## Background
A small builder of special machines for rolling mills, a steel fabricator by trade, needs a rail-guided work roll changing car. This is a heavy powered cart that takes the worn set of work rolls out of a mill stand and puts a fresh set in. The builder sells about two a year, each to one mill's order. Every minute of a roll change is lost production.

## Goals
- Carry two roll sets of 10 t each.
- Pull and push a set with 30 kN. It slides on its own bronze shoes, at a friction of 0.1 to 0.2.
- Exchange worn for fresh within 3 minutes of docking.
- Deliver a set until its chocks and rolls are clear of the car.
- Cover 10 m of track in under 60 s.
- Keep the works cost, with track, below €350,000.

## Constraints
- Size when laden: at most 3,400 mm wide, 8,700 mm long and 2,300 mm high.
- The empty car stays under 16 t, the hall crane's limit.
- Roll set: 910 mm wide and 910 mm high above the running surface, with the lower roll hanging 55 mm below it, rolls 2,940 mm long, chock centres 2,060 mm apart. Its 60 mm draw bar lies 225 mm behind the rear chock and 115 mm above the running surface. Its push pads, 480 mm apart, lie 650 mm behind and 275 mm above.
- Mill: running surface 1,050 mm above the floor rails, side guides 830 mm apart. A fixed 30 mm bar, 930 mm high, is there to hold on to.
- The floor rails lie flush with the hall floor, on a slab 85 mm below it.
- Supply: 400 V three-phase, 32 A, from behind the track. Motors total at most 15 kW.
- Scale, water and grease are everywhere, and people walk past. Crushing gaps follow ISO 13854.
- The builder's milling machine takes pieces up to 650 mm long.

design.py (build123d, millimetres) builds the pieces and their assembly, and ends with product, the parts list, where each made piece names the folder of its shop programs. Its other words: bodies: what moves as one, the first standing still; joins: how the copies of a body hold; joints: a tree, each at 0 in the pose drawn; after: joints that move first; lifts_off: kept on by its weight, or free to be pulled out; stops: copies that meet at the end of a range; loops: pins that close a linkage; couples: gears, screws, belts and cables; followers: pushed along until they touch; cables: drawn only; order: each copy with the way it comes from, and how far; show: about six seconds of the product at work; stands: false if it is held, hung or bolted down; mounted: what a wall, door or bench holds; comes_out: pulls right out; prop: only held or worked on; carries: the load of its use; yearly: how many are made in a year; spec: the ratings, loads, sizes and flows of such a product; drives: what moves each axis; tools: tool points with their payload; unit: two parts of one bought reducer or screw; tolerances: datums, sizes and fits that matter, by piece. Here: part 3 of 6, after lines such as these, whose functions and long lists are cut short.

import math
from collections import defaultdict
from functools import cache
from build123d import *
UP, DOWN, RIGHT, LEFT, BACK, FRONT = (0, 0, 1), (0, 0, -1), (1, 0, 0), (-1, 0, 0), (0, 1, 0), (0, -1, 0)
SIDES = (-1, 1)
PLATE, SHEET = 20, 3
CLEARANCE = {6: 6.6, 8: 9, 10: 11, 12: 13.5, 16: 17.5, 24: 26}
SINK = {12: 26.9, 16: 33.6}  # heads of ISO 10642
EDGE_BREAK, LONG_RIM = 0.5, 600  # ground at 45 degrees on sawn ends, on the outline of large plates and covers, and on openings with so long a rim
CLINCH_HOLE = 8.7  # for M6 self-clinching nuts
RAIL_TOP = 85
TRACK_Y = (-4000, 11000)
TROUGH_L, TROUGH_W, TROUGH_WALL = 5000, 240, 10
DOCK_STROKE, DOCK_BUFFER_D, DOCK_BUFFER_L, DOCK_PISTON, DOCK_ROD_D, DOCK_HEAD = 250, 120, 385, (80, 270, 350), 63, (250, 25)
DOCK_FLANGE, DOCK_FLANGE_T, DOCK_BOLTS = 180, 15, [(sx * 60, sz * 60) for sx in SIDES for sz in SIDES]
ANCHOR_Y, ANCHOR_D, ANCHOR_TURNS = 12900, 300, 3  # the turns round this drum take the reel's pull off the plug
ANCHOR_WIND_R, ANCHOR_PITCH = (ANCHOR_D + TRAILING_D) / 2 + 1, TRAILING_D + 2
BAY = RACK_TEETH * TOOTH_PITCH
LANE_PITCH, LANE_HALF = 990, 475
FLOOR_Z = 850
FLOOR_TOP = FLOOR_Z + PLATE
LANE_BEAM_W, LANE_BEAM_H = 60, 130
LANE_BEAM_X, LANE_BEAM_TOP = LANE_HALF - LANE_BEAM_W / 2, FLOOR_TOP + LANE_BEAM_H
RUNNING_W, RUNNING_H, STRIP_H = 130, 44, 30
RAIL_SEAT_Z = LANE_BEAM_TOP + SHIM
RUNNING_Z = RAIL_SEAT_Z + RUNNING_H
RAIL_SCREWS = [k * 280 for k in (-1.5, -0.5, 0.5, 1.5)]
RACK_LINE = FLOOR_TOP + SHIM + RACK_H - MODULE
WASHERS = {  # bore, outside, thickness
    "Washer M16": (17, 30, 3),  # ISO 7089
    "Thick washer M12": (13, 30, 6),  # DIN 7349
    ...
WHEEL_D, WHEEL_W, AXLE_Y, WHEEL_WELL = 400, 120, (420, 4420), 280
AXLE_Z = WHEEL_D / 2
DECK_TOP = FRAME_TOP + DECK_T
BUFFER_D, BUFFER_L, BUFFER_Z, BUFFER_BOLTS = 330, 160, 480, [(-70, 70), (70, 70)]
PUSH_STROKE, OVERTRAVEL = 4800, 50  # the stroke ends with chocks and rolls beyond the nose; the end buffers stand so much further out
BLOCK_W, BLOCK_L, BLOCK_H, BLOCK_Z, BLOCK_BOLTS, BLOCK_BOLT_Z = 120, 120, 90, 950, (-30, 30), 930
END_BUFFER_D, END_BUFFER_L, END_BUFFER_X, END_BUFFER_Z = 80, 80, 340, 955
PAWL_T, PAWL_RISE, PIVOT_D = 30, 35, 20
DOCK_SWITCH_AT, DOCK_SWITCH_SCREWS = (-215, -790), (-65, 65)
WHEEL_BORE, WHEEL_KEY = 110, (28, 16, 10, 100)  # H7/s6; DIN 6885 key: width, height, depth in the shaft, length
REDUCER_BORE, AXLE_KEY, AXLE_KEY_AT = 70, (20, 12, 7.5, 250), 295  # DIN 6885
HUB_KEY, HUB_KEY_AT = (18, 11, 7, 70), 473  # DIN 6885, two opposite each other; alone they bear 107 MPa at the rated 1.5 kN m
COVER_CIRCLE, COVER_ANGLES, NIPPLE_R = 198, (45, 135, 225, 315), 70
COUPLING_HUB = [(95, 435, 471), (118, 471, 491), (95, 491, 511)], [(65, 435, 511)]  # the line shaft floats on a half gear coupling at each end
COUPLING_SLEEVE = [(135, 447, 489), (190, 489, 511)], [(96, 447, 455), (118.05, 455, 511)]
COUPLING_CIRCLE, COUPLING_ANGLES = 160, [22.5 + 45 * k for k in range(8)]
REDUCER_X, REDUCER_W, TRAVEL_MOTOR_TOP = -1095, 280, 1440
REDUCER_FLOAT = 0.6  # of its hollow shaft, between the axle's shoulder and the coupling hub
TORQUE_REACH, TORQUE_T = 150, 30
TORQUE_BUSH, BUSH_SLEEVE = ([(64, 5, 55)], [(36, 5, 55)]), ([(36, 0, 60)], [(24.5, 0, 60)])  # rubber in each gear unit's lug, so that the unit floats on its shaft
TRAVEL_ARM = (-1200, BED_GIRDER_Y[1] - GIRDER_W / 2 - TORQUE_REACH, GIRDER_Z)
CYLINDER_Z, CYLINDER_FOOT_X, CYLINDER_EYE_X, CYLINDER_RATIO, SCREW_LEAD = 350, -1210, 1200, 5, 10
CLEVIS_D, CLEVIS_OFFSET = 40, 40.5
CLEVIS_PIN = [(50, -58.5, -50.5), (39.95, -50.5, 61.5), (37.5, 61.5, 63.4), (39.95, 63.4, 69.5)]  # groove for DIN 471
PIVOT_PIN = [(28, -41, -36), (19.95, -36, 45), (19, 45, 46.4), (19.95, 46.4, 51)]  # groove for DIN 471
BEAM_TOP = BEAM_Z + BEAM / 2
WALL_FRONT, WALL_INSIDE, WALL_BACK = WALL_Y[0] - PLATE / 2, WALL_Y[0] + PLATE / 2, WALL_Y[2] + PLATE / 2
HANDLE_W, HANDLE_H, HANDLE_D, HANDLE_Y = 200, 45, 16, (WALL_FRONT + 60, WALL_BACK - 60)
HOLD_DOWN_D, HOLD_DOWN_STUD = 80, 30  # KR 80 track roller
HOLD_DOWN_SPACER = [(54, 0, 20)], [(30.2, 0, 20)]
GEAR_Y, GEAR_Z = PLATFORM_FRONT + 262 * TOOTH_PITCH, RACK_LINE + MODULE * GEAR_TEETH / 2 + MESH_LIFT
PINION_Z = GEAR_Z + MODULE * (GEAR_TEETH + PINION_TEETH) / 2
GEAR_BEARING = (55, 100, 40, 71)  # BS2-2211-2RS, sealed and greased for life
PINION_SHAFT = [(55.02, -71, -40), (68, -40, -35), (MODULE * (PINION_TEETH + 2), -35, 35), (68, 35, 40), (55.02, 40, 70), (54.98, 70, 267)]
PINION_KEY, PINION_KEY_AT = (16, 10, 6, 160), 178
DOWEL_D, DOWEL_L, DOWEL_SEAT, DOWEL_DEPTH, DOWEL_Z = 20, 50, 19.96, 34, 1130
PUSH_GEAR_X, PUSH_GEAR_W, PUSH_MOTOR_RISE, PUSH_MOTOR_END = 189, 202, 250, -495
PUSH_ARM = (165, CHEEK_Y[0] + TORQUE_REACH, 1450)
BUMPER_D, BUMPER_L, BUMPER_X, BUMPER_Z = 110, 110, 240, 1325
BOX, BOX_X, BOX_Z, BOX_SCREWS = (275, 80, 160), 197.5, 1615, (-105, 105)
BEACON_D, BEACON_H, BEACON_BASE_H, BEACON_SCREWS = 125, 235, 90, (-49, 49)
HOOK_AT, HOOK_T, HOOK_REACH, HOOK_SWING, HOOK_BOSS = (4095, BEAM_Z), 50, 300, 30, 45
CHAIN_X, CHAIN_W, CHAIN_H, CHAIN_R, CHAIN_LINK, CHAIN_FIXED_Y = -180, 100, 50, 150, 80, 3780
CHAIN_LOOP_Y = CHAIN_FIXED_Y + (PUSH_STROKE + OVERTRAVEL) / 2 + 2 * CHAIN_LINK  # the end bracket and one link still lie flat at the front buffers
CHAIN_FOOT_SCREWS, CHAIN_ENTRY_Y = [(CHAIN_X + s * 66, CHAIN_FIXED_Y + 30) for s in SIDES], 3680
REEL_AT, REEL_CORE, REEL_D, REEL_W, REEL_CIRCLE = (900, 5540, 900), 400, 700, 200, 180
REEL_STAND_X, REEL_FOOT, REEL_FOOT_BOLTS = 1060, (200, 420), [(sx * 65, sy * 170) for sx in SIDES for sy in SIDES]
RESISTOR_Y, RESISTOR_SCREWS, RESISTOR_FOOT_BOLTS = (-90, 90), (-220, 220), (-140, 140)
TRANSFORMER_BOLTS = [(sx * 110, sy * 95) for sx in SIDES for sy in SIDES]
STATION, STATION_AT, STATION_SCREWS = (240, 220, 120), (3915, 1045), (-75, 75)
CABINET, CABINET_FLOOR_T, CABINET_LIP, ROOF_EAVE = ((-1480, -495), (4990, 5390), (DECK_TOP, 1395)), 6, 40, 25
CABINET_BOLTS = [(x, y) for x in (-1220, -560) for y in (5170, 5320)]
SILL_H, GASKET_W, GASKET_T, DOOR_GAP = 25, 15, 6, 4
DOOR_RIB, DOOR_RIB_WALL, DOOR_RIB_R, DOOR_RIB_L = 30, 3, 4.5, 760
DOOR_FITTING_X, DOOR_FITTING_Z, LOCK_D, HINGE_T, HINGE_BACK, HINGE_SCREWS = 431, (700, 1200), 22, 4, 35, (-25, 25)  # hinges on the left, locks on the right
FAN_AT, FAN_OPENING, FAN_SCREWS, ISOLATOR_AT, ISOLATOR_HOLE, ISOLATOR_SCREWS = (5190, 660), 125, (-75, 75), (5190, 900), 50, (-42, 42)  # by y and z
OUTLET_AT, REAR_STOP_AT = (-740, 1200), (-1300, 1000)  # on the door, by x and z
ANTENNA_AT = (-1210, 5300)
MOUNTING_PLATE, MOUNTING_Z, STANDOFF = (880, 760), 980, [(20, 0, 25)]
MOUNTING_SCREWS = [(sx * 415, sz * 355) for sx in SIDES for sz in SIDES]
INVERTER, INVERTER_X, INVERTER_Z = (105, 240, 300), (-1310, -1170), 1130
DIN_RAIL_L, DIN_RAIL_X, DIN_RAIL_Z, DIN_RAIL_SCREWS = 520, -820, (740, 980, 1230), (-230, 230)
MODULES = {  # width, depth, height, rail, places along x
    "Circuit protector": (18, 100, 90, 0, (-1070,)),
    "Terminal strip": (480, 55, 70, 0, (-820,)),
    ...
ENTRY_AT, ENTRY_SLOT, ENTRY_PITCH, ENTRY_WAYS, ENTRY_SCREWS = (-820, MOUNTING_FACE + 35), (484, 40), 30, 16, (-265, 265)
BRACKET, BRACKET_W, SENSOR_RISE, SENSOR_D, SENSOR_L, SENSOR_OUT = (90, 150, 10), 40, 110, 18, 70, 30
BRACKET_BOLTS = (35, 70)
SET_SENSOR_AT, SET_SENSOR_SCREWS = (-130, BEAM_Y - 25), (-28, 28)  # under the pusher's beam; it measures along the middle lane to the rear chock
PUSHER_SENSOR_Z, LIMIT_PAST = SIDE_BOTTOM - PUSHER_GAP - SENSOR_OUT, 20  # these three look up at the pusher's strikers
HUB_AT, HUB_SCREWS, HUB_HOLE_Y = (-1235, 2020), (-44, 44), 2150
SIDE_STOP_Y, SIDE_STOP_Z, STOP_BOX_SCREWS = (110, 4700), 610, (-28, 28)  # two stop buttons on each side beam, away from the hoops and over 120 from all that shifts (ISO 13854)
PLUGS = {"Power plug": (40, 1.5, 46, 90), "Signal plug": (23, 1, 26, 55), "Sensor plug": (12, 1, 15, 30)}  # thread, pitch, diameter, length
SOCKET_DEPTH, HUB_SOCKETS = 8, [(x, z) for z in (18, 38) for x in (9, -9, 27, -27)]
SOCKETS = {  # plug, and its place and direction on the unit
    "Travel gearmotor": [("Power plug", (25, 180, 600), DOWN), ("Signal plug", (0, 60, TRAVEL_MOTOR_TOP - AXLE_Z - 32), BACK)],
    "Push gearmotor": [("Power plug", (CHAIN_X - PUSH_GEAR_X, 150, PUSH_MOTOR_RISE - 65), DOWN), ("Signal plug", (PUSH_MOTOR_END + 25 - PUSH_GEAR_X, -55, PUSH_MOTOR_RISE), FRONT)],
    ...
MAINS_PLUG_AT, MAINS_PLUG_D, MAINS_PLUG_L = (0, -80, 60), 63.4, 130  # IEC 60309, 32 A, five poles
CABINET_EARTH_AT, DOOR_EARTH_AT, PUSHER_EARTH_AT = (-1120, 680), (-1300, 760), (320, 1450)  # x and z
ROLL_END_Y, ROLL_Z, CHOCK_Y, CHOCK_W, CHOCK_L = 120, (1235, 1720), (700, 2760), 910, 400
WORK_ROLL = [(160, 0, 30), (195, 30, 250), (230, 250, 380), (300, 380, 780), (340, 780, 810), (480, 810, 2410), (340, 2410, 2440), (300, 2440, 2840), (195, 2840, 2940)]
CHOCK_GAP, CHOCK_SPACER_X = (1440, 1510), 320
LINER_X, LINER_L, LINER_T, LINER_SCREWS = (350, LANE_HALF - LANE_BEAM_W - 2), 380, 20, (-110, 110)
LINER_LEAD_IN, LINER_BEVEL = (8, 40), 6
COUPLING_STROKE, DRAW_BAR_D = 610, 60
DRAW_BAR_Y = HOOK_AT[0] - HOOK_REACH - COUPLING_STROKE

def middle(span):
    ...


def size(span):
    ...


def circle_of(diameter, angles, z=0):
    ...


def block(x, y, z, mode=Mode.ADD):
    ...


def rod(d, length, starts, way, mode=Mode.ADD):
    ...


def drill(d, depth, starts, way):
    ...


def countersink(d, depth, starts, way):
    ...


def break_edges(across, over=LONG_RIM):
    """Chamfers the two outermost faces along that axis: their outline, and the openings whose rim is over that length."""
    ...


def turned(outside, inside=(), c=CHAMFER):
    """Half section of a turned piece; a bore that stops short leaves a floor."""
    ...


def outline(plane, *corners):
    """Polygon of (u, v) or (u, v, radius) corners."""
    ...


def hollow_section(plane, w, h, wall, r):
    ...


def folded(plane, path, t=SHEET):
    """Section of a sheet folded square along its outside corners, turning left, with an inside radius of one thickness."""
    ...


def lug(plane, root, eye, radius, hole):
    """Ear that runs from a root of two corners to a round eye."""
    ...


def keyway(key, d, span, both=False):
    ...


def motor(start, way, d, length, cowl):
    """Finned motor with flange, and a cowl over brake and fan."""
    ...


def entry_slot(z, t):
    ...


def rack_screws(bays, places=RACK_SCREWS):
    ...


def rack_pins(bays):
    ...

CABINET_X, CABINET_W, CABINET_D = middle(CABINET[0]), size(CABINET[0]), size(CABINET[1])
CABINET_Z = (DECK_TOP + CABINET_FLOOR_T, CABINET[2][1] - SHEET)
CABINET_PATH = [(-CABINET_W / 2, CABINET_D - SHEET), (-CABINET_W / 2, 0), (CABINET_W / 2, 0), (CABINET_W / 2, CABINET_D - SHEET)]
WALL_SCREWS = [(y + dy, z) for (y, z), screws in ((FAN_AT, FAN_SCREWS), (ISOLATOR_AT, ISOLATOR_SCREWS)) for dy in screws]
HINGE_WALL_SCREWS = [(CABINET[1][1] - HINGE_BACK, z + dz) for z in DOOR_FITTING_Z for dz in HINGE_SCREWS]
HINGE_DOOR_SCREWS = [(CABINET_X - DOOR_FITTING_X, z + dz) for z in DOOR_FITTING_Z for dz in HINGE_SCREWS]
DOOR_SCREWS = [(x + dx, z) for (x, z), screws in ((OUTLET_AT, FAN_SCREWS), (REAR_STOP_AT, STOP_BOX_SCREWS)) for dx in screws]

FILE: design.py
def make_cabinet_shell():
    with BuildPart() as p:
        extrude(folded(Plane.XY.offset(CABINET_Z[0]), CABINET_PATH), size(CABINET_Z), dir=UP)
        on_wall = lambda y, z: (-CABINET_W / 2, y - CABINET[1][0], z)
        drill(FAN_OPENING, SHEET, [on_wall(*FAN_AT)], RIGHT)
        drill(ISOLATOR_HOLE, SHEET, [on_wall(*ISOLATOR_AT)], RIGHT)
        drill(CLINCH_HOLE, SHEET, [on_wall(y, z) for y, z in WALL_SCREWS + HINGE_WALL_SCREWS], RIGHT)
    return p.part


def make_door_frame():
    """In one piece, so that the gasket seals on a face without seams. The edge that is welded flush to the shell stays square."""
    with BuildPart() as p:
        with BuildSketch(Plane.XZ):
            Rectangle(CABINET_W, size(CABINET_Z))
            RectangleRounded(CABINET_W - 2 * CABINET_LIP, size(CABINET_Z) - 2 * SILL_H, 6, mode=Mode.SUBTRACT)
        extrude(amount=SHEET)
        inside, outside = faces().filter_by(Axis.Y).sort_by(Axis.Y)
        chamfer(outside.edges() + inside.inner_wires()[0].edges(), EDGE_BREAK)
    return p.part


def make_cabinet_floor():
    with BuildPart() as p:
        block((CABINET[0][0] - 5, CABINET[0][1] + 5), (CABINET[1][0] - 5, CABINET[1][1] + 5), (0, CABINET_FLOOR_T))
        entry_slot(0, CABINET_FLOOR_T)
        drill(CLEARANCE[10], CABINET_FLOOR_T, [(x, y, 0) for x, y in CABINET_BOLTS], UP)
        drill(6, CABINET_FLOOR_T, [(ENTRY_AT[0] + dx, ENTRY_AT[1], 0) for dx in ENTRY_SCREWS], UP)
        break_edges(Axis.Z)
    return p.part


def make_cabinet_roof():
    with BuildPart() as p:
        with BuildSketch():
            RectangleRounded(CABINET_W + 10, CABINET_D + 2 * ROOF_EAVE, 6)
            with Locations((ANTENNA_AT[0] - CABINET_X, ANTENNA_AT[1] - middle(CABINET[1]))):
                Circle(SENSOR_D / 2 + 0.25, mode=Mode.SUBTRACT)
        extrude(amount=SHEET)
        break_edges(Axis.Z)
    return p.part


def make_cabinet_door():
    with BuildPart() as p:
        with BuildSketch(Plane.XZ):
            with Locations((CABINET_X, middle(CABINET_Z))):
                RectangleRounded(CABINET_W - 12, size(CABINET_Z) - 6, 6)
        extrude(amount=-SHEET)
        drill(CLINCH_HOLE, SHEET, [(x, 0, z) for x, z in DOOR_SCREWS + HINGE_DOOR_SCREWS], BACK)
        drill(LOCK_D + 0.5, SHEET, [(CABINET_X + DOOR_FITTING_X, 0, z) for z in DOOR_FITTING_Z], BACK)
        for d, (x, z) in ((FAN_OPENING, OUTLET_AT), (22, REAR_STOP_AT)):
            drill(d, SHEET, [(x, 0, z)], BACK)
        break_edges(Axis.Y)
    return p.part


def make_door_rib():
    """Four of them keep the door flat against its gasket."""
    with BuildPart() as p:
        extrude(hollow_section(Plane.YZ, DOOR_RIB, DOOR_RIB, DOOR_RIB_WALL, DOOR_RIB_R), DOOR_RIB_L / 2, both=True)
        break_edges(Axis.X)
    return p.part


def make_standoff():
    with BuildPart() as p:
        revolve(turned(STANDOFF, c=0.5))
        drill(8, STANDOFF[0][2], [(0, 0, 0)], UP)
    return p.part


def switchgear_screws():
    ears = [(x, INVERTER_Z + s * (INVERTER[2] / 2 + 12)) for x in INVERTER_X for s in SIDES]
    return ears, [(DIN_RAIL_X + dx, z) for z in DIN_RAIL_Z for dx in DIN_RAIL_SCREWS]


def make_mounting_plate():
    with BuildPart() as p:
        with BuildSketch(Plane.XZ):
            RectangleRounded(*MOUNTING_PLATE, 6)
            with Locations(*MOUNTING_SCREWS, (CABINET_EARTH_AT[0] - CABINET_X, CABINET_EARTH_AT[1] - MOUNTING_Z)):
                Circle(CLEARANCE[8] / 2, mode=Mode.SUBTRACT)
            with Locations(*[(x - CABINET_X, z - MOUNTING_Z) for row in switchgear_screws() for x, z in row]):
                Circle(CLINCH_HOLE / 2, mode=Mode.SUBTRACT)
        extrude(amount=SHEET)
        break_edges(Axis.Y)
    return p.part


def make_reel_stand():
    with BuildPart() as p:
        drop = DECK_TOP + PLATE - REEL_AT[2]
        extrude(lug(Plane.YZ, ((-190, drop), (190, drop)), (0, 0), 120, 60), PLATE / 2, both=True)
        drill(CLEARANCE[12], PLATE, [(-PLATE / 2, y, z) for y, z, _ in circle_of(REEL_CIRCLE, COVER_ANGLES)], RIGHT)
        break_edges(Axis.X)
    return p.part


def make_reel_foot():
    with BuildPart() as p:
        with BuildSketch():
            RectangleRounded(*REEL_FOOT, 15)
            with Locations(*REEL_FOOT_BOLTS):
                Circle(CLEARANCE[10] / 2, mode=Mode.SUBTRACT)
        extrude(amount=PLATE)
        break_edges(Axis.Z)
    return p.part


def make_sensor_bracket():
    with BuildPart() as p:
        foot, rise, wall = BRACKET
        extrude(outline(Plane.YZ, (0, 0), (foot, 0), (foot, wall), (wall, wall), (wall, rise), (0, rise)), BRACKET_W / 2, both=True)
        drill(CLEARANCE[10], wall, [(0, y, 0) for y in BRACKET_BOLTS], UP)
        drill(SENSOR_D, wall, [(0, 0, SENSOR_RISE)], BACK)
    return p.part


# Bought parts

HEX = {8: (13, 5.3), 10: (16, 6.4), 12: (18, 7.5), 16: (24, 10), 24: (36, 15)}  # ISO 4017: across flats, head height
BUTTON = {6: (10.5, 3.3), 8: (14, 4.4), 10: (17.5, 5.5)}  # ISO 7380: head diameter and height


def hexagon(flats, z0, z1):
    with BuildSketch(Plane.XY.offset(z0), mode=Mode.PRIVATE) as six:
        RegularPolygon(flats / 2, 6, major_radius=False)
    extrude(six.sketch, z1 - z0)


@cache
def make_bolt(d, length):
    with BuildPart() as p:
        hexagon(HEX[d][0], 0, HEX[d][1])
        rod(d, length, [(0, 0, 0)], DOWN)
    return p.part


@cache
def make_button_screw(d, length):
    with BuildPart() as p:
        head, height = BUTTON[d]
        revolve(outline(Plane.XZ, (0, -length), (d / 2, -length), (d / 2, 0), (head / 2, 0), (head / 2, 0.2 * height), (0.42 * head, 0.6 * height), (0.25 * head, height), (0, height)))
    return p.part


@cache
def make_countersunk_screw(d, length):
    with BuildPart() as p:
        revolve(outline(Plane.XZ, (0, -length), (d / 2, -length), (d / 2, (d - SINK[d]) / 2), (SINK[d] / 2, 0), (0, 0)))
        with BuildSketch():
            RegularPolygon(0.32 * d, 6, major_radius=False)
        extrude(amount=-0.3 * d, mode=Mode.SUBTRACT)
    return p.part


@cache
def make_nut(d, flats, height):
    with BuildPart() as p:
        hexagon(flats, 0, height)
        drill(d, height, [(0, 0, 0)], UP)
    return p.part


def make_clinch_nut():
    with BuildPart() as p:
        revolve(turned([(CLINCH_HOLE, -0.9, 0), (11, 0, 4)], [(6, -0.9, 4)], 0.1))
    return p.part


def make_dowel():
    """The thread at z = 0 takes the puller."""
    with BuildPart() as p:
        revolve(turned([(DOWEL_D, 0, DOWEL_L)], c=2))
        drill(10, 18, [(0, 0, 0)], UP)
    return p.part


def make_washer(name):
    with BuildPart() as p:
        bore, outer, t = WASHERS[name]
        with BuildSketch():
            Circle(outer / 2)
            Circle(bore / 2, mode=Mode.SUBTRACT)
        extrude(amount=t)
    return p.part

@cache
def make_circlip(inner, outer, t):
    with BuildPart() as p:
        with BuildSketch():
            Circle(outer / 2)
            Circle(inner / 2, mode=Mode.SUBTRACT)
            Rectangle(outer, inner / 6, align=(Align.MIN, Align.CENTER), mode=Mode.SUBTRACT)
        extrude(amount=t)
    return p.part


@cache
def make_key(key):
    with BuildPart() as p:
        with BuildSketch(Plane.YZ):
            SlotOverall(key[3], key[0], rotation=90)
        extrude(amount=key[1])
    return p.part


def rollers(bearing, play):
    bore, outer, z0, z1 = bearing
    race, crown, w = bore + 0.3 * (outer - bore) + play, bore + 0.75 * (outer - bore) + play, z1 - z0
    cuts = [z0, z0 + 0.1 * w - play / 2, z0 + 0.45 * w + play / 2, z1 - 0.45 * w - play / 2, z1 - 0.1 * w + play / 2, z1]
    return [(d, a, b) for d, a, b in zip((race, crown, race, crown, race), cuts, cuts[1:])]


@cache
def make_inner_ring(bearing):
    with BuildPart() as p:
        revolve(turned(rollers(bearing, 0), [(bearing[0], *bearing[2:])], 0.8))
    return p.part


@cache
def make_outer_ring(bearing):
    with BuildPart() as p:
        bore, outer, z0, z1 = bearing
        rows = rollers(bearing, 0.08)
        rim = bore + 0.65 * (outer - bore)
        revolve(turned([(outer, z0, z1)], [(rim, *rows[0][1:]), (rows[1][0], rows[1][1], rows[3][2]), (rim, *rows[4][1:])], 0.8))
    return p.part


@cache
def make_lip_seal(shaft, outer, width):
    with BuildPart() as p:
        lip = shaft / 2 - 0.2
        revolve(outline(Plane.XZ, (lip + 1.5, 0), (outer / 2, 0), (outer / 2, width), (outer / 2 - 2.5, width), (outer / 2 - 2.5, 2.5), (lip + 4, 2.5), (lip + 4, width - 2), (lip + 1.5, width - 2), (lip, width - 4)))
    return p.part


@cache
def make_plug(name):
    """Round keyed plug: thread, coupling nut, shell and cable gland."""
    with BuildPart() as p:
        thread_d, _, d, length = PLUGS[name]
        rod(thread_d, SOCKET_DEPTH - 1, [(0, 0, 0)], DOWN)
        revolve(turned([(d, 0, 0.3 * length), (0.85 * d, 0.3 * length, 0.8 * length), (0.7 * d, 0.8 * length, length)]))
    return p.part


def sockets(unit):
    for plug, where, way in SOCKETS[unit]:
        drill(PLUGS[plug][0], SOCKET_DEPTH, [where], -Vector(way))


def make_mains_plug():
    with BuildPart() as p:
        revolve(turned([(MAINS_PLUG_D, -40, 0), (84, 0, 15), (72, 15, MAINS_PLUG_L - 30), (44, MAINS_PLUG_L - 30, MAINS_PLUG_L)], c=2))
    return p.part


@cache
def make_grommet(hole, length):
    with BuildPart() as p:
        revolve(turned([(hole, -length, 0), (hole + 10, 0, 3)], [(hole - 6, -length, 3)], 0.5))
    return p.part


def make_earth_stud():
    with BuildPart() as p:
        rod(8, 16, [(0, 0, 0)], DOWN)
        rod(17, 3, [(0, 0, 0)], UP)  # toothed lock washer and cable lug
        block((0, 24), (-4, 4), (1.5, 3))
        hexagon(HEX[8][0], 3, 3 + HEX[8][1])
    return p.part


def grease_head():
    hexagon(9, 0, 3)
    revolve(turned([(4.8, 3, 6), (6.5, 6, 10)]))


def make_grease_nipple():
    with BuildPart() as p:
        rod(8, 6, [(0, 0, 0)], DOWN)
        grease_head()
    return p.part


def make_line_nipple():
    with BuildPart() as p:
        rod(8, PLATE, [(0, 0, 0)], DOWN)
        rod(6, PLATE + 10, [(0, 0, 0)], DOWN)
        grease_head()
    return p.part


def make_grease_elbow():
    with BuildPart() as p:
        rod(8, 6, [(0, 0, 0)], DOWN)
        block((-6, 6), (-6, 6), (0, 13))
        rod(10, 20, [(0, 0, 7)], RIGHT)
    return p.part


def make_floor_rail():
    """DIN 536 A65; z = 0 is the top of its head."""
    with BuildPart() as p:
        half = [(87.5, -75), (87.5, -65), (40, -61), (19, -55), (19, -34), (32.5, -27), (32.5, 0, 6)]
        extrude(outline(Plane.XZ, *half, *[(-c[0], *c[1:]) for c in half[::-1]]), size(TRACK_Y) / 2, both=True)
    return p.part


def make_crane_wheel(groove):
    with BuildPart() as p:
        r, half = WHEEL_D / 2, WHEEL_W / 2
        side = [(WHEEL_BORE / 2, half - 2), (WHEEL_BORE / 2 + 2, half), (88, half), (96, 22, 10), (r - 42, 22, 10), (r - 34, half), (r + 25, half, 5), (r + 25, groove / 2 + 2, 5), (r, groove / 2, 3)]
        revolve(outline(Plane.XZ, *side, *[(c[0], -c[1], *c[2:]) for c in side[::-1]]))
        keyway(WHEEL_KEY, WHEEL_BORE, (-half, half))
    return p.part


def output_rows(width, sleeve, wheel, play=0):
    """Hollow output shaft of a gear unit, with the blank of its last wheel."""
    return [(sleeve + play, -width / 2, -30 - play / 2), (wheel + play, -30 - play / 2, 30 + play / 2), (sleeve + play, 30 + play / 2, width / 2)]


def torque_lug(x, y, z, root):
    """x is the face of the bracket that its bush is bolted to."""
    d, start, end = TORQUE_BUSH[0][0]
    with BuildSketch(Plane.YZ.offset(x + start), mode=Mode.PRIVATE) as arm:
        add(lug(Plane.XY, ((root, z + 70), (root, z - 70))[::1 if y > root else -1], (y, z), 50, d))
    extrude(arm.sketch, end - start, dir=RIGHT)


def make_torque_bush():
    with BuildPart() as p:
        revolve(turned(*TORQUE_BUSH))
    return p.part


def make_bush_sleeve():
    with BuildPart() as p:
        revolve(turned(*BUSH_SLEEVE, c=0.5))
    return p.part


def make_coupling_hub():
    with BuildPart() as p:
        revolve(turned(*COUPLING_HUB))
        bore, *span = COUPLING_HUB[1][0]
        keyway(HUB_KEY, bore, span, both=True)
    return p.part


def make_coupling_sleeve():
    with BuildPart() as p:
        revolve(turned(*COUPLING_SLEEVE))
        _, back, face = COUPLING_SLEEVE[0][1]
        drill(12, face - back, circle_of(COUPLING_CIRCLE, COUPLING_ANGLES, face), DOWN)
    return p.part


def make_travel_gearmotor():
    """Helical-bevel gear unit on the axle, with its motor upright."""
    with BuildPart() as p:
        half, top = REDUCER_W / 2 - 5, TRAVEL_MOTOR_TOP - AXLE_Z
        extrude(outline(Plane.YZ, (-160, -150, 70), (180, -150, 70), (180, 270, 25), (-160, 270, 25)), half, both=True)
        torque_lug(TRAVEL_ARM[0] + TORQUE_T / 2 - REDUCER_X, TRAVEL_ARM[1] - AXLE_Y[1], TRAVEL_ARM[2] - AXLE_Z, 170)
        revolve(turned([(265, 270, 290), (200, 290, 470), (286, 470, 490)], c=3))  # adapter for frame 132
        motor((0, 0, 490), UP, 250, top - 540, 330)
        rod(120, 40, [(0, 0, top - 50)], UP)  # encoder
        revolve(turned([(270, top - 12, top)], c=3))  # canopy
        block((-65, 65), (95, 215), (600, 740))  # terminal box
        sockets("Travel gearmotor")
        for d, a, b in output_rows(REDUCER_W, 100, 260, 0.1):
            drill(d, b - a, [(a, 0, 0)], RIGHT)
    return p.part


def make_travel_output():
    with BuildPart() as p:
        width = REDUCER_W - REDUCER_FLOAT
        revolve(turned(output_rows(width, 100, 260), [(REDUCER_BORE, -width / 2, width / 2)]))
        keyway(AXLE_KEY, REDUCER_BORE, (-REDUCER_W / 2, REDUCER_W / 2))
    return p.part


def make_push_gearmotor():
    """Parallel-shaft gear unit on the pinion shaft, with its motor folded back over the gears."""
    with BuildPart() as p:
        half, top = PUSH_GEAR_W / 2 - 5, PUSH_MOTOR_RISE + 155
        extrude(outline(Plane.YZ, (-160, -150, 90), (160, -150, 90), (160, top, 120), (-160, top, 120)), half, both=True)
        torque_lug(PUSH_ARM[0] + TORQUE_T / 2 - PUSH_GEAR_X, PUSH_ARM[1] - GEAR_Y, PUSH_ARM[2] - PINION_Z, -150)
        length = PUSH_GEAR_X - half - PUSH_MOTOR_END - 50
        motor((-half, 0, PUSH_MOTOR_RISE), LEFT, 250, length, 190)
        rod(110, 50, [(-half - length, 0, PUSH_MOTOR_RISE)], LEFT)  # encoder
        block((CHAIN_X - PUSH_GEAR_X - 60, CHAIN_X - PUSH_GEAR_X + 80), (95, 195), (PUSH_MOTOR_RISE - 65, PUSH_MOTOR_RISE + 65))  # terminal box
        sockets("Push gearmotor")
        for d, a, b in output_rows(PUSH_GEAR_W, 88, 250, 0.1):
            drill(d, b - a, [(a, 0, 0)], RIGHT)
    return p.part


def make_push_output():
    with BuildPart() as p:
        half, seat = PUSH_GEAR_W / 2, PINION_SHAFT[-1][2] + 1 - PUSH_GEAR_X
        revolve(turned(output_rows(PUSH_GEAR_W, 88, 250), [(GEAR_BEARING[0], -half, seat), (70, seat, half)], 0.5))
        keyway(PINION_KEY, GEAR_BEARING[0], (-half, half))
    return p.part


def cylinder_eye(x, root):
    extrude(lug(Plane.XZ, ((root, 42), (root, -42))[::1 if x > root else -1], (x, 0), 42, CLEVIS_D), 30, both=True)


def make_shift_cylinder():
    """Electric cylinder; its origin is the pin at its foot."""
    with BuildPart() as p:
        cylinder_eye(0, 72)
        extrude(outline(Plane.YZ.offset(70), (-85, -85, 30), (285, -85, 60), (285, 85, 60), (-85, 85, 30)), 110)
        rod(130, 1160, [(180, 0, 0)], RIGHT)
        rod(138, 40, [(1300, 0, 0)], RIGHT)  # rod guide and wiper
        motor((180, 195, 0), RIGHT, 165, 400, 150)
        block((250, 350), (260, 320), (-45, 45))  # terminal box
        sockets("Shift cylinder")
        for d, a, b in ((50.1, 90, 120), (110.1, 119.95, 160.05), (50.1, 160, 185), (116, 185, 1305), (90.1, 1305, 1340)):
            drill(d, b - a, [(a, 0, 0)], RIGHT)
    return p.part


def make_ball_screw():
    with BuildPart() as p:
        revolve(turned([(50, 92, 120), (110, 120, 160), (50, 160, 187), (63, 187, 1320)]))
    return p.part


def make_shift_rod():
    """Thrust tube with the ball nut; its origin is the pin in its eye."""
    with BuildPart() as p:
        nut = 190 + LANE_PITCH + CYLINDER_FOOT_X - CYLINDER_EYE_X
        cylinder_eye(0, -62)
        rod(90, -60 - nut, [(nut, 0, 0)], RIGHT)
        rod(115.8, 120, [(nut, 0, 0)], RIGHT)
        drill(63.1, 120, [(nut, 0, 0)], RIGHT)
        drill(70, -75 - nut - 120, [(nut + 120, 0, 0)], RIGHT)
    return p.part


def make_actuator(unit, eye_plane):
    """Worm-geared linear actuator; it hangs from its eye at the origin, along -Z."""
    with BuildPart() as p:
        extrude(lug(eye_plane, ((-24, -62), (24, -62)), (0, 0), 22, PIVOT_D), PAWL_T / 2, both=True)
        extrude(outline(Plane.XY.offset(-150), (-50, -145, 45), (50, -145, 45), (50, 40, 15), (-50, 40, 15)), 90)
        rod(70, 250, [(0, 0, -150)], DOWN)
        motor((0, -95, -150), DOWN, 90, 170, 55)
        drill(36.1, 200, [(0, 0, -400)], UP)
        sockets(unit)
    return p.part


def make_actuator_rod(fork, length):
    with BuildPart() as p:
        extrude(lug(Plane.YZ, ((22, 72), (-22, 72)), (0, 0), 22, PIVOT_D), 36, both=True)
        block((-fork / 2 - 1, fork / 2 + 1), (-30, 30), (-30, 52), Mode.SUBTRACT)
        rod(36, length, [(0, 0, 70)], UP)
    return p.part


def make_hold_down_stud():
    with BuildPart() as p:
        revolve(turned([(HOLD_DOWN_STUD, -63, 0), (53, 0, 2), (44, 2, 35), (53, 35, 37)], c=0.5))
    return p.part


def make_hold_down_roller():
    with BuildPart() as p:
        revolve(turned([(HOLD_DOWN_D, 1, 36)], [(53.2, 1, 2.05), (44.06, 2.05, 34.95), (53.2, 34.95, 36)]))
    return p.part


def make_buffer():
    with BuildPart() as p:
        revolve(outline(Plane.XZ, (0, 0), (BUFFER_D / 2, 0), (BUFFER_D / 2, BUFFER_L, 25), (0, BUFFER_L)))
        drill(16, 25, [(x, y, 0) for x, y in BUFFER_BOLTS], UP)
    return p.part


def make_dock_buffer():
    with BuildPart() as p:
        with BuildSketch():
            RectangleRounded(DOCK_FLANGE, DOCK_FLANGE, 15)
            with Locations(*DOCK_BOLTS):
                Circle(CLEARANCE[16] / 2, mode=Mode.SUBTRACT)
        extrude(amount=DOCK_FLANGE_T)
        revolve(turned([(DOCK_BUFFER_D, 0, DOCK_BUFFER_L)], c=3))
        bore, _, gland = DOCK_PISTON
        drill(bore + 0.1, gland - DOCK_FLANGE_T, [(0, 0, DOCK_FLANGE_T)], UP)
        drill(DOCK_ROD_D + 0.1, DOCK_BUFFER_L - gland, [(0, 0, gland)], UP)
    return p.part


def make_dock_buffer_rod():
    """Piston, rod and head, run right out."""
    with BuildPart() as p:
        (head, t), neck = DOCK_HEAD, DOCK_BUFFER_L + DOCK_STROKE
        revolve(turned([DOCK_PISTON, (DOCK_ROD_D, DOCK_PISTON[2], neck), (head, neck, neck + t)], c=2))
    return p.part


def make_pusher_buffer():
    with BuildPart() as p:
        revolve(outline(Plane.XZ, (0, 0), (BUMPER_D / 2, 0), (BUMPER_D / 2, BUMPER_L, 15), (0, BUMPER_L)))
        drill(16, 32, [(0, 0, 0)], UP)
    return p.part


def make_end_buffer():
    with BuildPart() as p:
        revolve(outline(Plane.XZ, (0, -22), (6, -22), (6, 0), (END_BUFFER_D / 2, 0), (END_BUFFER_D / 2, END_BUFFER_L, 10), (0, END_BUFFER_L)))
    return p.part


def make_hood_handle():
    with BuildPart() as p:
        with BuildLine(Plane.XZ) as bow:
            FilletPolyline((-HANDLE_W / 2, 0), (-HANDLE_W / 2, HANDLE_H), (HANDLE_W / 2, HANDLE_H), (HANDLE_W / 2, 0), radius=20)
        with BuildSketch():
            with Locations((-HANDLE_W / 2, 0)):
                Circle(HANDLE_D / 2)
        sweep(path=bow.wire())
        drill(8, 18, [(s * HANDLE_W / 2, 0, 0) for s in SIDES], UP)
    return p.part


def make_terminal_box():
    with BuildPart() as p:
        w, depth, h = BOX
        with BuildSketch():
            RectangleRounded(w - 6, h - 6, 6)
        extrude(amount=depth - 18)
        with BuildSketch(Plane.XY.offset(depth - 18)):
            RectangleRounded(w, h, 9)
        extrude(amount=18)
        rod(10, 2, [(sx * (w / 2 - 14), sy * (h / 2 - 14), depth) for sx in SIDES for sy in SIDES], UP)
        drill(8, 12, [(x, 0, 0) for x in BOX_SCREWS], UP)
    return p.part


def make_beacon_base():
    with BuildPart() as p:
        revolve(turned([(BEACON_D - 8, 0, BEACON_BASE_H)], c=4))
        drill(6, 18, [(x, 0, 0) for x in BEACON_SCREWS], UP)
    return p.part


def make_beacon_dome():
    with BuildPart() as p:
        r, h = BEACON_D / 2, BEACON_H - BEACON_BASE_H
        revolve(outline(Plane.XZ, (r - 12, 0), (r, 0), (r, h, 25), (0, h), (0, h - 3), (r - 3, h - 3, 22), (r - 3, 5), (r - 12, 5)))
    return p.part


CHAIN_EAR = CHAIN_W / 2 + 28


def chain_links(path):
    """Side bands and stays along a path in the YZ plane."""
    count = round(path.length / CHAIN_LINK)
    links = [Location(path @ t, Vector(1, 0).get_signed_angle(path % t, Vector(UP))) for t in ((k + 0.5) / count for k in range(count))]
    with BuildSketch(Plane.YZ, mode=Mode.PRIVATE) as band:
        with BuildLine():
            add(path)
        trace(line_width=CHAIN_H - 18)
        with Locations(*links):
            Rectangle(CHAIN_LINK - 22, CHAIN_H - 6)
    with BuildSketch(Plane.YZ, mode=Mode.PRIVATE) as stays:
        with Locations(*links):
            with Locations((0, CHAIN_H / 2 - 5), (0, 5 - CHAIN_H / 2)):
                Rectangle(26, 4)
    for s in SIDES:
        extrude(Pos(s * (CHAIN_W / 2 - 4), 0, 0) * band.sketch, 4, both=True)
    extrude(stays.sketch, CHAIN_W / 2 - 4, both=True)


def make_energy_chain():
    """Lower run and bend; its origin is the fixed end."""
    with BuildPart() as p:
        run = CHAIN_LOOP_Y - CHAIN_FIXED_Y
        chain_links(Wire([Edge.make_line((0, 0), (run, 0)), Edge.make_three_point_arc((run, 0), (run + CHAIN_R, CHAIN_R), (run, 2 * CHAIN_R))]))
        block((-CHAIN_EAR, CHAIN_EAR), (0, 60), (-CHAIN_H / 2, 5 - CHAIN_H / 2))
        drill(CLEARANCE[8], 5, [(x - CHAIN_X, y - CHAIN_FIXED_Y, -CHAIN_H / 2) for x, y in CHAIN_FOOT_SCREWS], UP)
    return p.part


def make_chain_driver():
    """Upper run; its origin is the moving end."""
    with BuildPart() as p:
        run = CHAIN_LOOP_Y - WALL_BACK - 0.5
        chain_links(Wire([Edge.make_line((0, 0), (run - OVERTRAVEL, 0))]))
        for s in SIDES:
            block(sorted((s * (CHAIN_W / 2 - 14), s * (CHAIN_W / 2 - 9))), (run - CHAIN_LINK, run), (-8, 6))
            block(sorted((s * (CHAIN_W / 2 - 14), s * (CHAIN_W / 2 - 4))), (run - CHAIN_LINK, run - OVERTRAVEL), (-8, 6))
        block((-CHAIN_EAR, CHAIN_EAR), (0, 5), (-CHAIN_H / 2, CHAIN_H / 2))
        block((8 - CHAIN_W / 2, CHAIN_W / 2 - 8), (0, 5), (-17, 17), Mode.SUBTRACT)
        drill(CLEARANCE[8], 5, [(x - CHAIN_X, 0, 0) for x, _ in CHAIN_FOOT_SCREWS], BACK)
    return p.part


REEL_FLANGE = REEL_STAND_X - PLATE / 2 - REEL_AT[0]


def make_reel_hub():
    """Flange, axle and slip ring housing."""
    with BuildPart() as p:
        revolve(turned([(220, -320, -REEL_W / 2 - 0.1), (70, -REEL_W / 2 - 0.1, REEL_W / 2 + 0.1), (120, REEL_W / 2 + 0.1, REEL_FLANGE - 22), (215, REEL_FLANGE - 22, REEL_FLANGE), (59.6, REEL_FLANGE, REEL_FLANGE + 10)], c=3))
        drill(12, 22, circle_of(REEL_CIRCLE, COVER_ANGLES, REEL_FLANGE), DOWN)
    return p.part


def make_reel_drum():
    with BuildPart() as p:
        half = REEL_W / 2
        revolve(turned([(REEL_D, -half, 6 - half), (REEL_CORE, 6 - half, half - 6), (REEL_D, half - 6, half)], [(70.1, -half, half)]))
        for z in (-half, half - 6):
            drill(100, 6, circle_of((REEL_D + REEL_CORE) / 2, range(0, 360, 45), z), UP)
    return p.part


def make_feed_box():
    with BuildPart() as p:
        block((-120, 120), (-80, 80), (0, 130))
        block((-126, 126), (-86, 86), (130, 150))
        drill(MAINS_PLUG_D, 42, [MAINS_PLUG_AT], BACK)
    return p.part


def make_anchor_drum():
    with BuildPart() as p:
        top = TROUGH_WALL + (ANCHOR_TURNS + 1) * ANCHOR_PITCH + 5
        revolve(turned([(ANCHOR_D + 140, 0, TROUGH_WALL), (ANCHOR_D, TROUGH_WALL, top), (ANCHOR_D + 70, top, top + 6)], [(ANCHOR_D - 12, 0, top + 6)]))
        drill(CLEARANCE[12], TROUGH_WALL, circle_of(ANCHOR_D + 105, COVER_ANGLES), UP)  # floor anchors
    return p.part


def make_proximity_switch():
    with BuildPart() as p:
        revolve(turned([(SENSOR_D, -SENSOR_OUT, SENSOR_L - SENSOR_OUT - 10), (15.5, SENSOR_L - SENSOR_OUT - 10, SENSOR_L - SENSOR_OUT)], c=0.5))
        sockets("Proximity switch")
    return p.part


def flanged_box(w, depth, h, screws, ear):
    """Housing on z = 0 with a screw hole in an ear at each end."""
    with BuildSketch(mode=Mode.PRIVATE) as base:
        RectangleRounded(size(screws) + 16, depth, 4)
        with Locations(*[(x, 0) for x in screws]):
            Circle(CLEARANCE[6] / 2, mode=Mode.SUBTRACT)
    extrude(base.sketch, ear)
    with BuildSketch(mode=Mode.PRIVATE) as case:
        RectangleRounded(w, depth, 4)
    extrude(case.sketch, h)


def make_dock_switch():
    with BuildPart() as p:
        flanged_box(114, 90, 55, DOCK_SWITCH_SCREWS, 5)
        rod(30, 50, [(0, -45, 32)], FRONT)  # sensing head
        sockets("Dock switch")
    return p.part


def make_set_sensor():
    with BuildPart() as p:
        flanged_box(42, 60, 55, SET_SENSOR_SCREWS, 5)
        drill(26, 2, [(0, 30, 30)], FRONT)  # window
        sockets("Set sensor")
    return p.part


def make_sensor_hub():
    with BuildPart() as p:
        flanged_box(74, 110, 50, HUB_SCREWS, 5)
        sockets("Sensor hub")
    return p.part


def make_emergency_stop():
    with BuildPart() as p:
        flanged_box(42, 72, 50, STOP_BOX_SCREWS, 5)
    return p.part


def make_stop_button():
    with BuildPart() as p:
        revolve(outline(Plane.XZ, (0, 0), (14, 0), (14, 14), (20, 16), (20, 28, 8), (0, 30)))
    return p.part


def make_main_switch():
    """Its contacts lie behind the wall."""
    with BuildPart() as p:
        flanged_box(68, 68, 14, ISOLATOR_SCREWS, 5)
        rod(ISOLATOR_HOLE - 2, 60, [(0, 0, 0)], DOWN)
        rod(36, 8, [(0, 0, 14)], UP)
        block((-6, 6), (-30, 30), (22, 38))
    return p.part


def make_filter(depth):
    """Louvred filter, which reaches so far into the cabinet."""
    with BuildPart() as p:
        flanged_box(134, 150, 22, FAN_SCREWS, 5)
        rod(FAN_OPENING - 2, depth, [(0, 0, 0)], DOWN)
        for y in range(-48, 49, 16):
            block((-42, 42), (y - 4, y + 4), (16, 22), Mode.SUBTRACT)
    return p.part


def make_door_gasket():
    """At its free thickness; the shut door squeezes it by a third."""
    with BuildPart() as p:
        extrude(hollow_section(Plane.XZ, CABINET_W - CABINET_LIP + GASKET_W, size(CABINET_Z) - SILL_H + GASKET_W, GASKET_W, GASKET_W + 5), GASKET_T)
    return p.part


def make_door_hinge():
    """It goes round the corner from the side wall to the door; the origin is where their outer faces cross."""
    with BuildPart() as p:
        along_door, along_wall = CABINET_W / 2 - DOOR_FITTING_X, -HINGE_BACK - DOOR_GAP - SHEET
        block((-HINGE_T, along_door + 12), (0, HINGE_T), (-40, 40))
        block((-HINGE_T, 0), (along_wall - 12, 0), (-40, 40))
        rod(14, 80, [(-7, 7, -40)], UP)
        drill(CLEARANCE[6], HINGE_T, [(along_door, 0, z) for z in HINGE_SCREWS], BACK)
        drill(CLEARANCE[6], HINGE_T, [(0, along_wall, z) for z in HINGE_SCREWS], LEFT)
    return p.part


def make_door_lock():
    with BuildPart() as p:
        revolve(turned([(LOCK_D, -SHEET - DOOR_GAP - SHEET, 0), (30, 0, 6)], c=0.5))
        block((-4, 4), (-4, 4), (1, 6), Mode.SUBTRACT)  # for the key
    return p.part


def make_lock_tongue():
    """With the lock's nut; z = 0 is the inside of the door."""
    with BuildPart() as p:
        grip = DOOR_GAP + SHEET
        hexagon(27, -grip - 1, 0)
        block((-10, 35), (-10, 10), (-grip - 4, -grip))
        drill(LOCK_D, grip + 1, [(0, 0, 0)], DOWN)
    return p.part


def make_antenna():
    with BuildPart() as p:
        revolve(turned([(SENSOR_D, -14, 0), (36, 0, 22), (10, 22, 170)]))
    return p.part


def make_control_station():
    """Push buttons on its outer face; z runs outward from its back."""
    with BuildPart() as p:
        out, w, h = STATION
        with BuildSketch():
            RectangleRounded(w, h, 6)
        extrude(amount=out)
        rod(26, 10, [(x, y, out) for x in (-75, -35, 5) for y in (-22, 22)], UP)
        drill(8, 16, [(x, 0, 0) for x in STATION_SCREWS], UP)
    return p.part


def make_braking_resistor():
    with BuildPart() as p:
        block((-260, 260), (-60, 60), (-150, 0))
        for z in range(-130, -20, 24):
            for s in SIDES:
                block((-240, 240), sorted((s * 35, s * 60)), (z, z + 12), Mode.SUBTRACT)
        drill(8, 16, [(x, 0, 0) for x in RESISTOR_SCREWS], DOWN)
    return p.part


def make_transformer():
    with BuildPart() as p:
        block((-130, 130), (-110, 110), (0, 5))
        block((-125, 125), (-45, 45), (5, 260))
        extrude(outline(Plane.XY.offset(55), (-80, -80, 25), (80, -80, 25), (80, 80, 25), (-80, 80, 25)), 160)
        block((-70, 70), (-20, 45), (260, 295))  # terminals
        drill(CLEARANCE[10], 5, [(x, y, 0) for x, y in TRANSFORMER_BOLTS], UP)
    return p.part


def make_inverter():
    with BuildPart() as p:
        w, depth, h = INVERTER
        block((-w / 2, w / 2), (0, depth), (-h / 2, h / 2))
        block((-w / 2, w / 2), (0, 4), (-h / 2 - 24, h / 2 + 24))
        block((-35, 35), (depth, depth + 12), (20, 130))  # keypad
        for x in range(-40, 41, 16):
            block((x - 4, x + 4), (12, 70), (-h / 2, h / 2), Mode.SUBTRACT)  # heat sink
        drill(CLEARANCE[6], 4, [(0, 0, s * (h / 2 + 12)) for s in SIDES], BACK)
    return p.part


def make_din_rail():
    """EN 60715, 35 x 7.5."""
    with BuildPart() as p:
        half = [(0, 13.5), (6.5, 13.5), (6.5, 17.5), (7.5, 17.5), (7.5, 12.5), (1, 12.5)]
        extrude(outline(Plane.YZ, *half, *[(y, -z) for y, z in half[::-1]]), DIN_RAIL_L / 2, both=True)
        drill(CLEARANCE[6], 1, [(x, 0, 0) for x in DIN_RAIL_SCREWS], BACK)
    return p.part


@cache
def make_module(name):
    """Switchgear that clips on the rail, with a terminal shoulder above and below its front."""
    with BuildPart() as p:
        w, depth, h = MODULES[name][:3]
        half = [(3, 14.5), (3, h / 2), (0.75 * depth, h / 2), (0.75 * depth, 0.3 * h), (depth, 0.3 * h)]
        clip = [(7.5, -17.5), (7.5, 17.5), (6.5, 17.5), (6.5, 14.5)]
        extrude(outline(Plane.YZ, *half, *[(y, -z) for y, z in half[::-1]], (6.5, -14.5), (6.5, -17.5), *clip), w / 2, both=True)
        poles = max(2, round(w / 18))
        drill(6, 5, [((k + 0.5) * w / poles - w / 2, 0.75 * depth, s * 0.4 * h) for k in range(poles) for s in SIDES], FRONT)
    return p.part


def entry_x(way):
    return ENTRY_AT[0] + (way - (ENTRY_WAYS - 1) / 2) * ENTRY_PITCH


def make_cable_entry():
    with BuildPart() as p:
        flanged_box(ENTRY_SLOT[0] + 24, ENTRY_SLOT[1] + 16, 18, ENTRY_SCREWS, 5)
        drill(26, 18, [(entry_x(way) - ENTRY_AT[0], 0, 0) for way in range(ENTRY_WAYS)], UP)
    return p.part


# The load: one set of work rolls

def make_work_roll():
    with BuildPart() as p:
        revolve(turned(WORK_ROLL, [(50, 0, 70)], 6))
    return p.part


def chock_face(top):
    """Bore, bearing cover with its bolts, lifting and vent holes, grease coupling and drain plug; the roll's axis is the origin."""
    front = -CHOCK_L / 2
    rod(390, 25, [(0, front, 0)], FRONT)
    rod(290, 55, [(0, front, 0)], FRONT)
    rod(24, 12, [(x, front - 25, z) for x, z, _ in circle_of(342, range(15, 360, 30))], FRONT)
    rod(70, 50, [(-325, front, top - 90)], FRONT)
    rod(36, 14, [(300, front, -165)], FRONT)
    drill(34, 40, [(-325, front - 50, top - 90)], BACK)
    drill(44, 80, [(s * 258, front, top - 36) for s in SIDES], BACK)
    drill(20, 30, [(s * 120, front, top - 20) for s in SIDES], BACK)
    drill(WORK_ROLL[3][0], CHOCK_L, [(0, front, 0)], BACK)
    drill(WORK_ROLL[2][0] + 2, 55, [(0, front, 0)], FRONT)


def make_bottom_chock():
    with BuildPart() as p:
        top, half, shoe = CHOCK_GAP[0] - ROLL_Z[0], CHOCK_W / 2, RUNNING_Z - ROLL_Z[0]
        side = [(320, shoe - 20), (half, -75), (half, top, 10)]
        extrude(outline(Plane.XZ, *side, *[(-c[0], *c[1:]) for c in side[::-1]]), CHOCK_L / 2, both=True)
        for s in SIDES:  # shoes, with a seat for each liner
            block(sorted((s * 335, s * (LINER_X[1] - LINER_LEAD_IN[0]))), (-LINER_L / 2, LINER_L / 2), (shoe + LINER_T, -70))
            block(sorted((s * 335, s * half)), (-CHOCK_L / 2, CHOCK_L / 2), (shoe - 20, shoe + LINER_T), Mode.SUBTRACT)
        drill(12, 26, [(s * middle(LINER_X), y, shoe + LINER_T) for s in SIDES for y in LINER_SCREWS], UP)
        chock_face(top)
        drill(60, 20, [(s * CHOCK_SPACER_X, -120, top) for s in SIDES], DOWN)
    return p.part


def make_chock_liner():
    """Its guiding edge is toward +X. The bevels lead it into a lane, and on to mill rails that are out of line."""
    with BuildPart() as p:
        half, toe, (step, run) = size(LINER_X) / 2, LINER_L / 2, LINER_LEAD_IN
        extrude(outline(Plane.XY, (-half, -toe), (half - step, -toe), (half, run - toe), (half, toe - run), (half - step, toe), (-half, toe)), LINER_T)
        for s in SIDES:
            extrude(outline(Plane.YZ, (s * toe, 0), (s * toe, step), (s * (toe - run), 0)), half, both=True, mode=Mode.SUBTRACT)
        extrude(outline(Plane.XZ, (half - LINER_BEVEL, 0), (half, 0), (half, LINER_BEVEL)), toe, both=True, mode=Mode.SUBTRACT)
        drill(SINK[12], LINER_BEVEL, [(0, y, 0) for y in LINER_SCREWS], UP)
        countersink(12, LINER_T, [(0, y, LINER_BEVEL) for y in LINER_SCREWS], UP)
    return p.part


def make_top_chock():
    with BuildPart() as p:
        low, top, half = CHOCK_GAP[1] - ROLL_Z[1], 200, CHOCK_W / 2
        extrude(outline(Plane.XZ, (-half, low, 10), (half, low, 10), (half, top, 10), (-half, top, 10)), CHOCK_L / 2, both=True)
        chock_face(top)
        drill(60, 20, [(s * CHOCK_SPACER_X, -120, low) for s in SIDES], UP)
    return p.part


def make_chock_spacer():
    with BuildPart() as p:
        gap = size(CHOCK_GAP)
        revolve(turned([(60, -18, 0), (130, 0, gap), (60, gap, gap + 18)], c=3))
    return p.part


def make_draw_yoke():
    """Horns for the pusher's buffers and a bar for its hook; the origin is on the rear chock's face."""
    with BuildPart() as p:
        face = CHOCK_Y[1] + CHOCK_L / 2
        bar, end = DRAW_BAR_Y - face, WALL_FRONT - BUMPER_L - COUPLING_STROKE - face
        for s in SIDES:
            corners = [(0, 1110), (bar + 60, 1110), (bar + 190, BEAM_TOP + 25), (end, BEAM_TOP + 25), (end, 1375), (0, 1375)]
            extrude(outline(Plane.YZ.offset(s * BUMPER_X), *corners), 35, both=True)
        rod(DRAW_BAR_D, 2 * BUMPER_X, [(-BUMPER_X, bar, HOOK_AT[1])], RIGHT)
    return p.part


# Where every copy stands, in the order of assembly

places, bodies, plugs, joins, order = defaultdict(list), defaultdict(list), defaultdict(list), [], []


def point(x, y, z):
    return [x, y, z + RAIL_TOP]


def at(x, y, z, way=UP, x_dir=None):
    return Plane(point(x, y, z), x_dir or (UP if way[2] == 0 else RIGHT), way).location


def facing(side):
    return RIGHT if side > 0 else LEFT


def copies(piece, body, *spots):
    names = [f"{piece}-{len(places[piece]) + k + 1}" for k in range(len(spots))]
    places[piece] += spots
    bodies[body] += names
    return names


def put(steps, names, way=None, travel=0):
    """way is a direction, or a list of straight moves from the place outward."""
    steps.append({"put": list(names), **({} if way is None else {"path": way} if isinstance(way, list) else {"from": way, "travel": travel})})
    return names


def fit(steps, piece, body, spots, way=None, travel=0):
    return put(steps, copies(piece, body, *spots), way, travel)


def bring(steps, name, group, way, travel=0):
    order.append({"group": name, "steps": group})
    put(steps, ["@" + name], way, travel)


def screw(steps, piece, body, points, way):
    return fit(steps, piece, body, [at(*p, way) for p in points], way, int(piece.rpartition("x")[2]) + 5)


def screw_on(steps, piece, body, spot, points):
    way = tuple(round(v) for v in Plane(spot).z_dir)
    return fit(steps, piece, body, [spot * Pos(*p) for p in points], way, int(piece.rpartition("x")[2]) + 5)


def join(kind, ones, others):
    joins.extend([a, b, kind] for a in ones for b in others)


def bearing(steps, name, inner_body, outer_body, spot, way, travel):
    inner, outer = copies(name + " inner ring", inner_body, spot), copies(name + " outer ring", outer_body, spot)
    put(steps, inner + outer, way, travel)
    return inner, outer


def pin(steps, kind, body, where, way, path=None):
    """A headed pin that comes in from way, its shim rings, its washer and its circlip."""
    rows, d = {"Pivot pin": (PIVOT_PIN, PIVOT_D), "Clevis pin": (CLEVIS_PIN, CLEVIS_D)}[kind]
    onward = tuple(-v for v in way)
    spot = at(*where, onward)
    shaft = fit(steps, kind, body, [spot], path or way, 130)
    lug = spot * Pos(0, 0, -rows[1][1])
    fit(steps, f"Shim rings {d}", body, [lug], onward, 25)
    fit(steps, f"Washer {d}", body, [lug * Pos(0, 0, WASHERS[f"Shim rings {d}"][2])], onward, 20)
    join("snap", fit(steps, f"Circlip {d}", body, [spot * Pos(0, 0, rows[2][1] + 0.05)], onward, 20), shaft)


def plug_in(steps, unit, body):
    """Screws the plugs into the sockets of the last copy of that unit."""
    for plug, where, way in SOCKETS[unit]:
        spot = places[unit][-1] * Plane(where, z_dir=way).location
        fit(steps, plug, body, [spot], tuple(round(v) for v in Plane(spot).z_dir), 15)
        plugs[unit].append(Plane(spot).offset(PLUGS[plug][3]))


def grommet(steps, hole, body, plate, where, way, travel=30):
    join("press", [plate], fit(steps, f"Grommet {hole}", body, [at(*where, way)], way, travel))


def clinch_nuts(steps, sheet, points, way):
    join("press", [sheet], fit(steps, "Clinch nut M6", "car", [at(*p, way) for p in points], way, 10))

def earth_stud(steps, body, spot):
    fit(steps, "Earth stud", body, [spot], tuple(round(v) for v in Plane(spot).z_dir), 30)


def earth_boss(steps, sheet, where, way):
    """A standoff welded to a cover, and the earth stud in its end."""
    spot = at(*where, way)
    join("weld", sheet, fit(steps, "Standoff", "car", [spot], way, 30))
    earth_stud(steps, "car", spot * Pos(0, 0, STANDOFF[0][2]))


def lay_rails(steps, body, lane_x, middle_y, bays):
    spots = [(lane_x + s * LANE_BEAM_X, middle_y + (bay - (bays - 1) / 2) * BAY, s) for s in SIDES for bay in range(bays)]
    fit(steps, "Rail shim", body, [at(x, y + dy, LANE_BEAM_TOP, UP, facing(s)) for x, y, s in spots for dy in RAIL_SCREWS], UP, 100)
    fit(steps, "Running rail", body, [at(x, y, RAIL_SEAT_Z, UP, facing(s)) for x, y, s in spots], UP, 100)
    fit(steps, "Guide strip", body, [at(x, y, RUNNING_Z, UP, facing(s)) for x, y, s in spots], UP, 100)
    screw(steps, "Countersunk screw M16x110", body, [(x, y + dy, RUNNING_Z + STRIP_H) for x, y, _ in spots for dy in RAIL_SCREWS], UP)


def lay_racks(steps, body, floor, lane_x, middle_y, bays):
    """The platform's racks are set from its rear end, and the bed's to those. The paint is made good round each pin's fillet weld."""
    fit(steps, "Rail shim", body, [at(lane_x, middle_y + y, FLOOR_TOP) for y in rack_screws(bays)], UP, 250)
    fit(steps, "Rack", body, [at(lane_x, middle_y + (bay - bays / 2) * BAY, RACK_LINE, UP, BACK) for bay in range(bays)], UP, 250)
    fit(steps, "Washer M16", body, [at(lane_x, middle_y + y, FLOOR_Z, DOWN) for y in rack_screws(bays)], DOWN, 10)
    screw(steps, "Thread lock bolt M16x55", body, [(lane_x, middle_y + y, FLOOR_Z - WASHERS["Washer M16"][2]) for y in rack_screws(bays)], DOWN)
    join("weld", [floor], fit(steps, "Rack pin", body, [at(lane_x, middle_y + y, FLOOR_Z) for y in rack_pins(bays)], DOWN, 60))


def pusher_stops(y, end):
    for s in SIDES:
        steps = []
        fit(steps, "Pusher stop", "car", [at(s * (LANE_HALF - LANE_BEAM_W - BLOCK_W / 2), y, BLOCK_Z, UP, facing(s))])
        fit(steps, "End buffer", "car", [at(s * END_BUFFER_X, y - end * BLOCK_L / 2, END_BUFFER_Z, (0, -end, 0))], (0, -end, 0), 30)
        bring(order, f"pusher stop {len(places['Pusher stop'])}", steps, [[-s * 80, 0, 0], [0, 0, 300]])
        screw(order, "Bolt M16x90", "car", [(s * LANE_HALF, y + dy, BLOCK_BOLT_Z) for dy in BLOCK_BOLTS], facing(s))


def track_roller(steps, name, body, k, spot, wall):
    """A stud roller on its spacer, and its nut behind a wall of that thickness."""
    way = tuple(round(v) for v in Plane(spot).z_dir)
    fit(steps, "Hold-down spacer", body, [spot], way, 40)
    seat = spot * Pos(0, 0, HOLD_DOWN_SPACER[0][0][2])
    put(steps, copies(name + " stud", body, seat) + copies(name + " roller", f"{name.lower()} {k}", seat), way, 100)
    fit(steps, "Lock nut M30", body, [spot * Pos(0, 0, -wall) * Rot(180, 0, 0)], tuple(-v for v in way), 30)


def torque_bush(steps, body, unit, arm):
    spot = at(arm[0] + TORQUE_T / 2, *arm[1:], RIGHT)
    bush = copies("Torque bush", body, spot)
    put(steps, bush + copies("Bush sleeve", body, spot), RIGHT, 70)
    join("press", unit[:1], bush)


def torque_bolt(steps, body, arm):
    screw(steps, "Thread lock bolt M24x90", body, [(arm[0] + TORQUE_T / 2 + BUSH_SLEEVE[0][0][2], *arm[1:])], RIGHT)


def sensor(spot, way, travel, unit="Proximity switch"):
    fit(order, "Sensor bracket", "car", [spot], way, travel)
    screw_on(order, "Thread lock bolt M10x20", "car", spot, [(0, y, BRACKET[2]) for y in BRACKET_BOLTS])
    seat = spot * Plane((0, 0, SENSOR_RISE), RIGHT, BACK).location
    tail = tuple(round(v) for v in Plane(seat).z_dir)
    fit(order, unit, "car", [seat], tail, 60)
    fit(order, "Lock nut M18", "car", [seat * Pos(0, 0, BRACKET[2])], tail, 40)
    plug_in(order, unit, "car")


def floor_sensor(unit, where):
    fit(order, unit, "car", [at(*where, PUSHER_SENSOR_Z, DOWN)], UP, 80)
    fit(order, "Lock nut M18", "car", [at(*where, FLOOR_TOP)], UP, 50)
    plug_in(order, unit, "car")


def emergency_stop(steps, spot):
    put(steps, copies("Emergency stop", "car", spot) + copies("Emergency stop button", "car", spot * Pos(0, 0, 50)), tuple(round(v) for v in Plane(spot).z_dir), 100)
    screw_on(steps, "Nylon patch screw M6x12", "car", spot, [(d, 0, 5) for d in STOP_BOX_SCREWS])
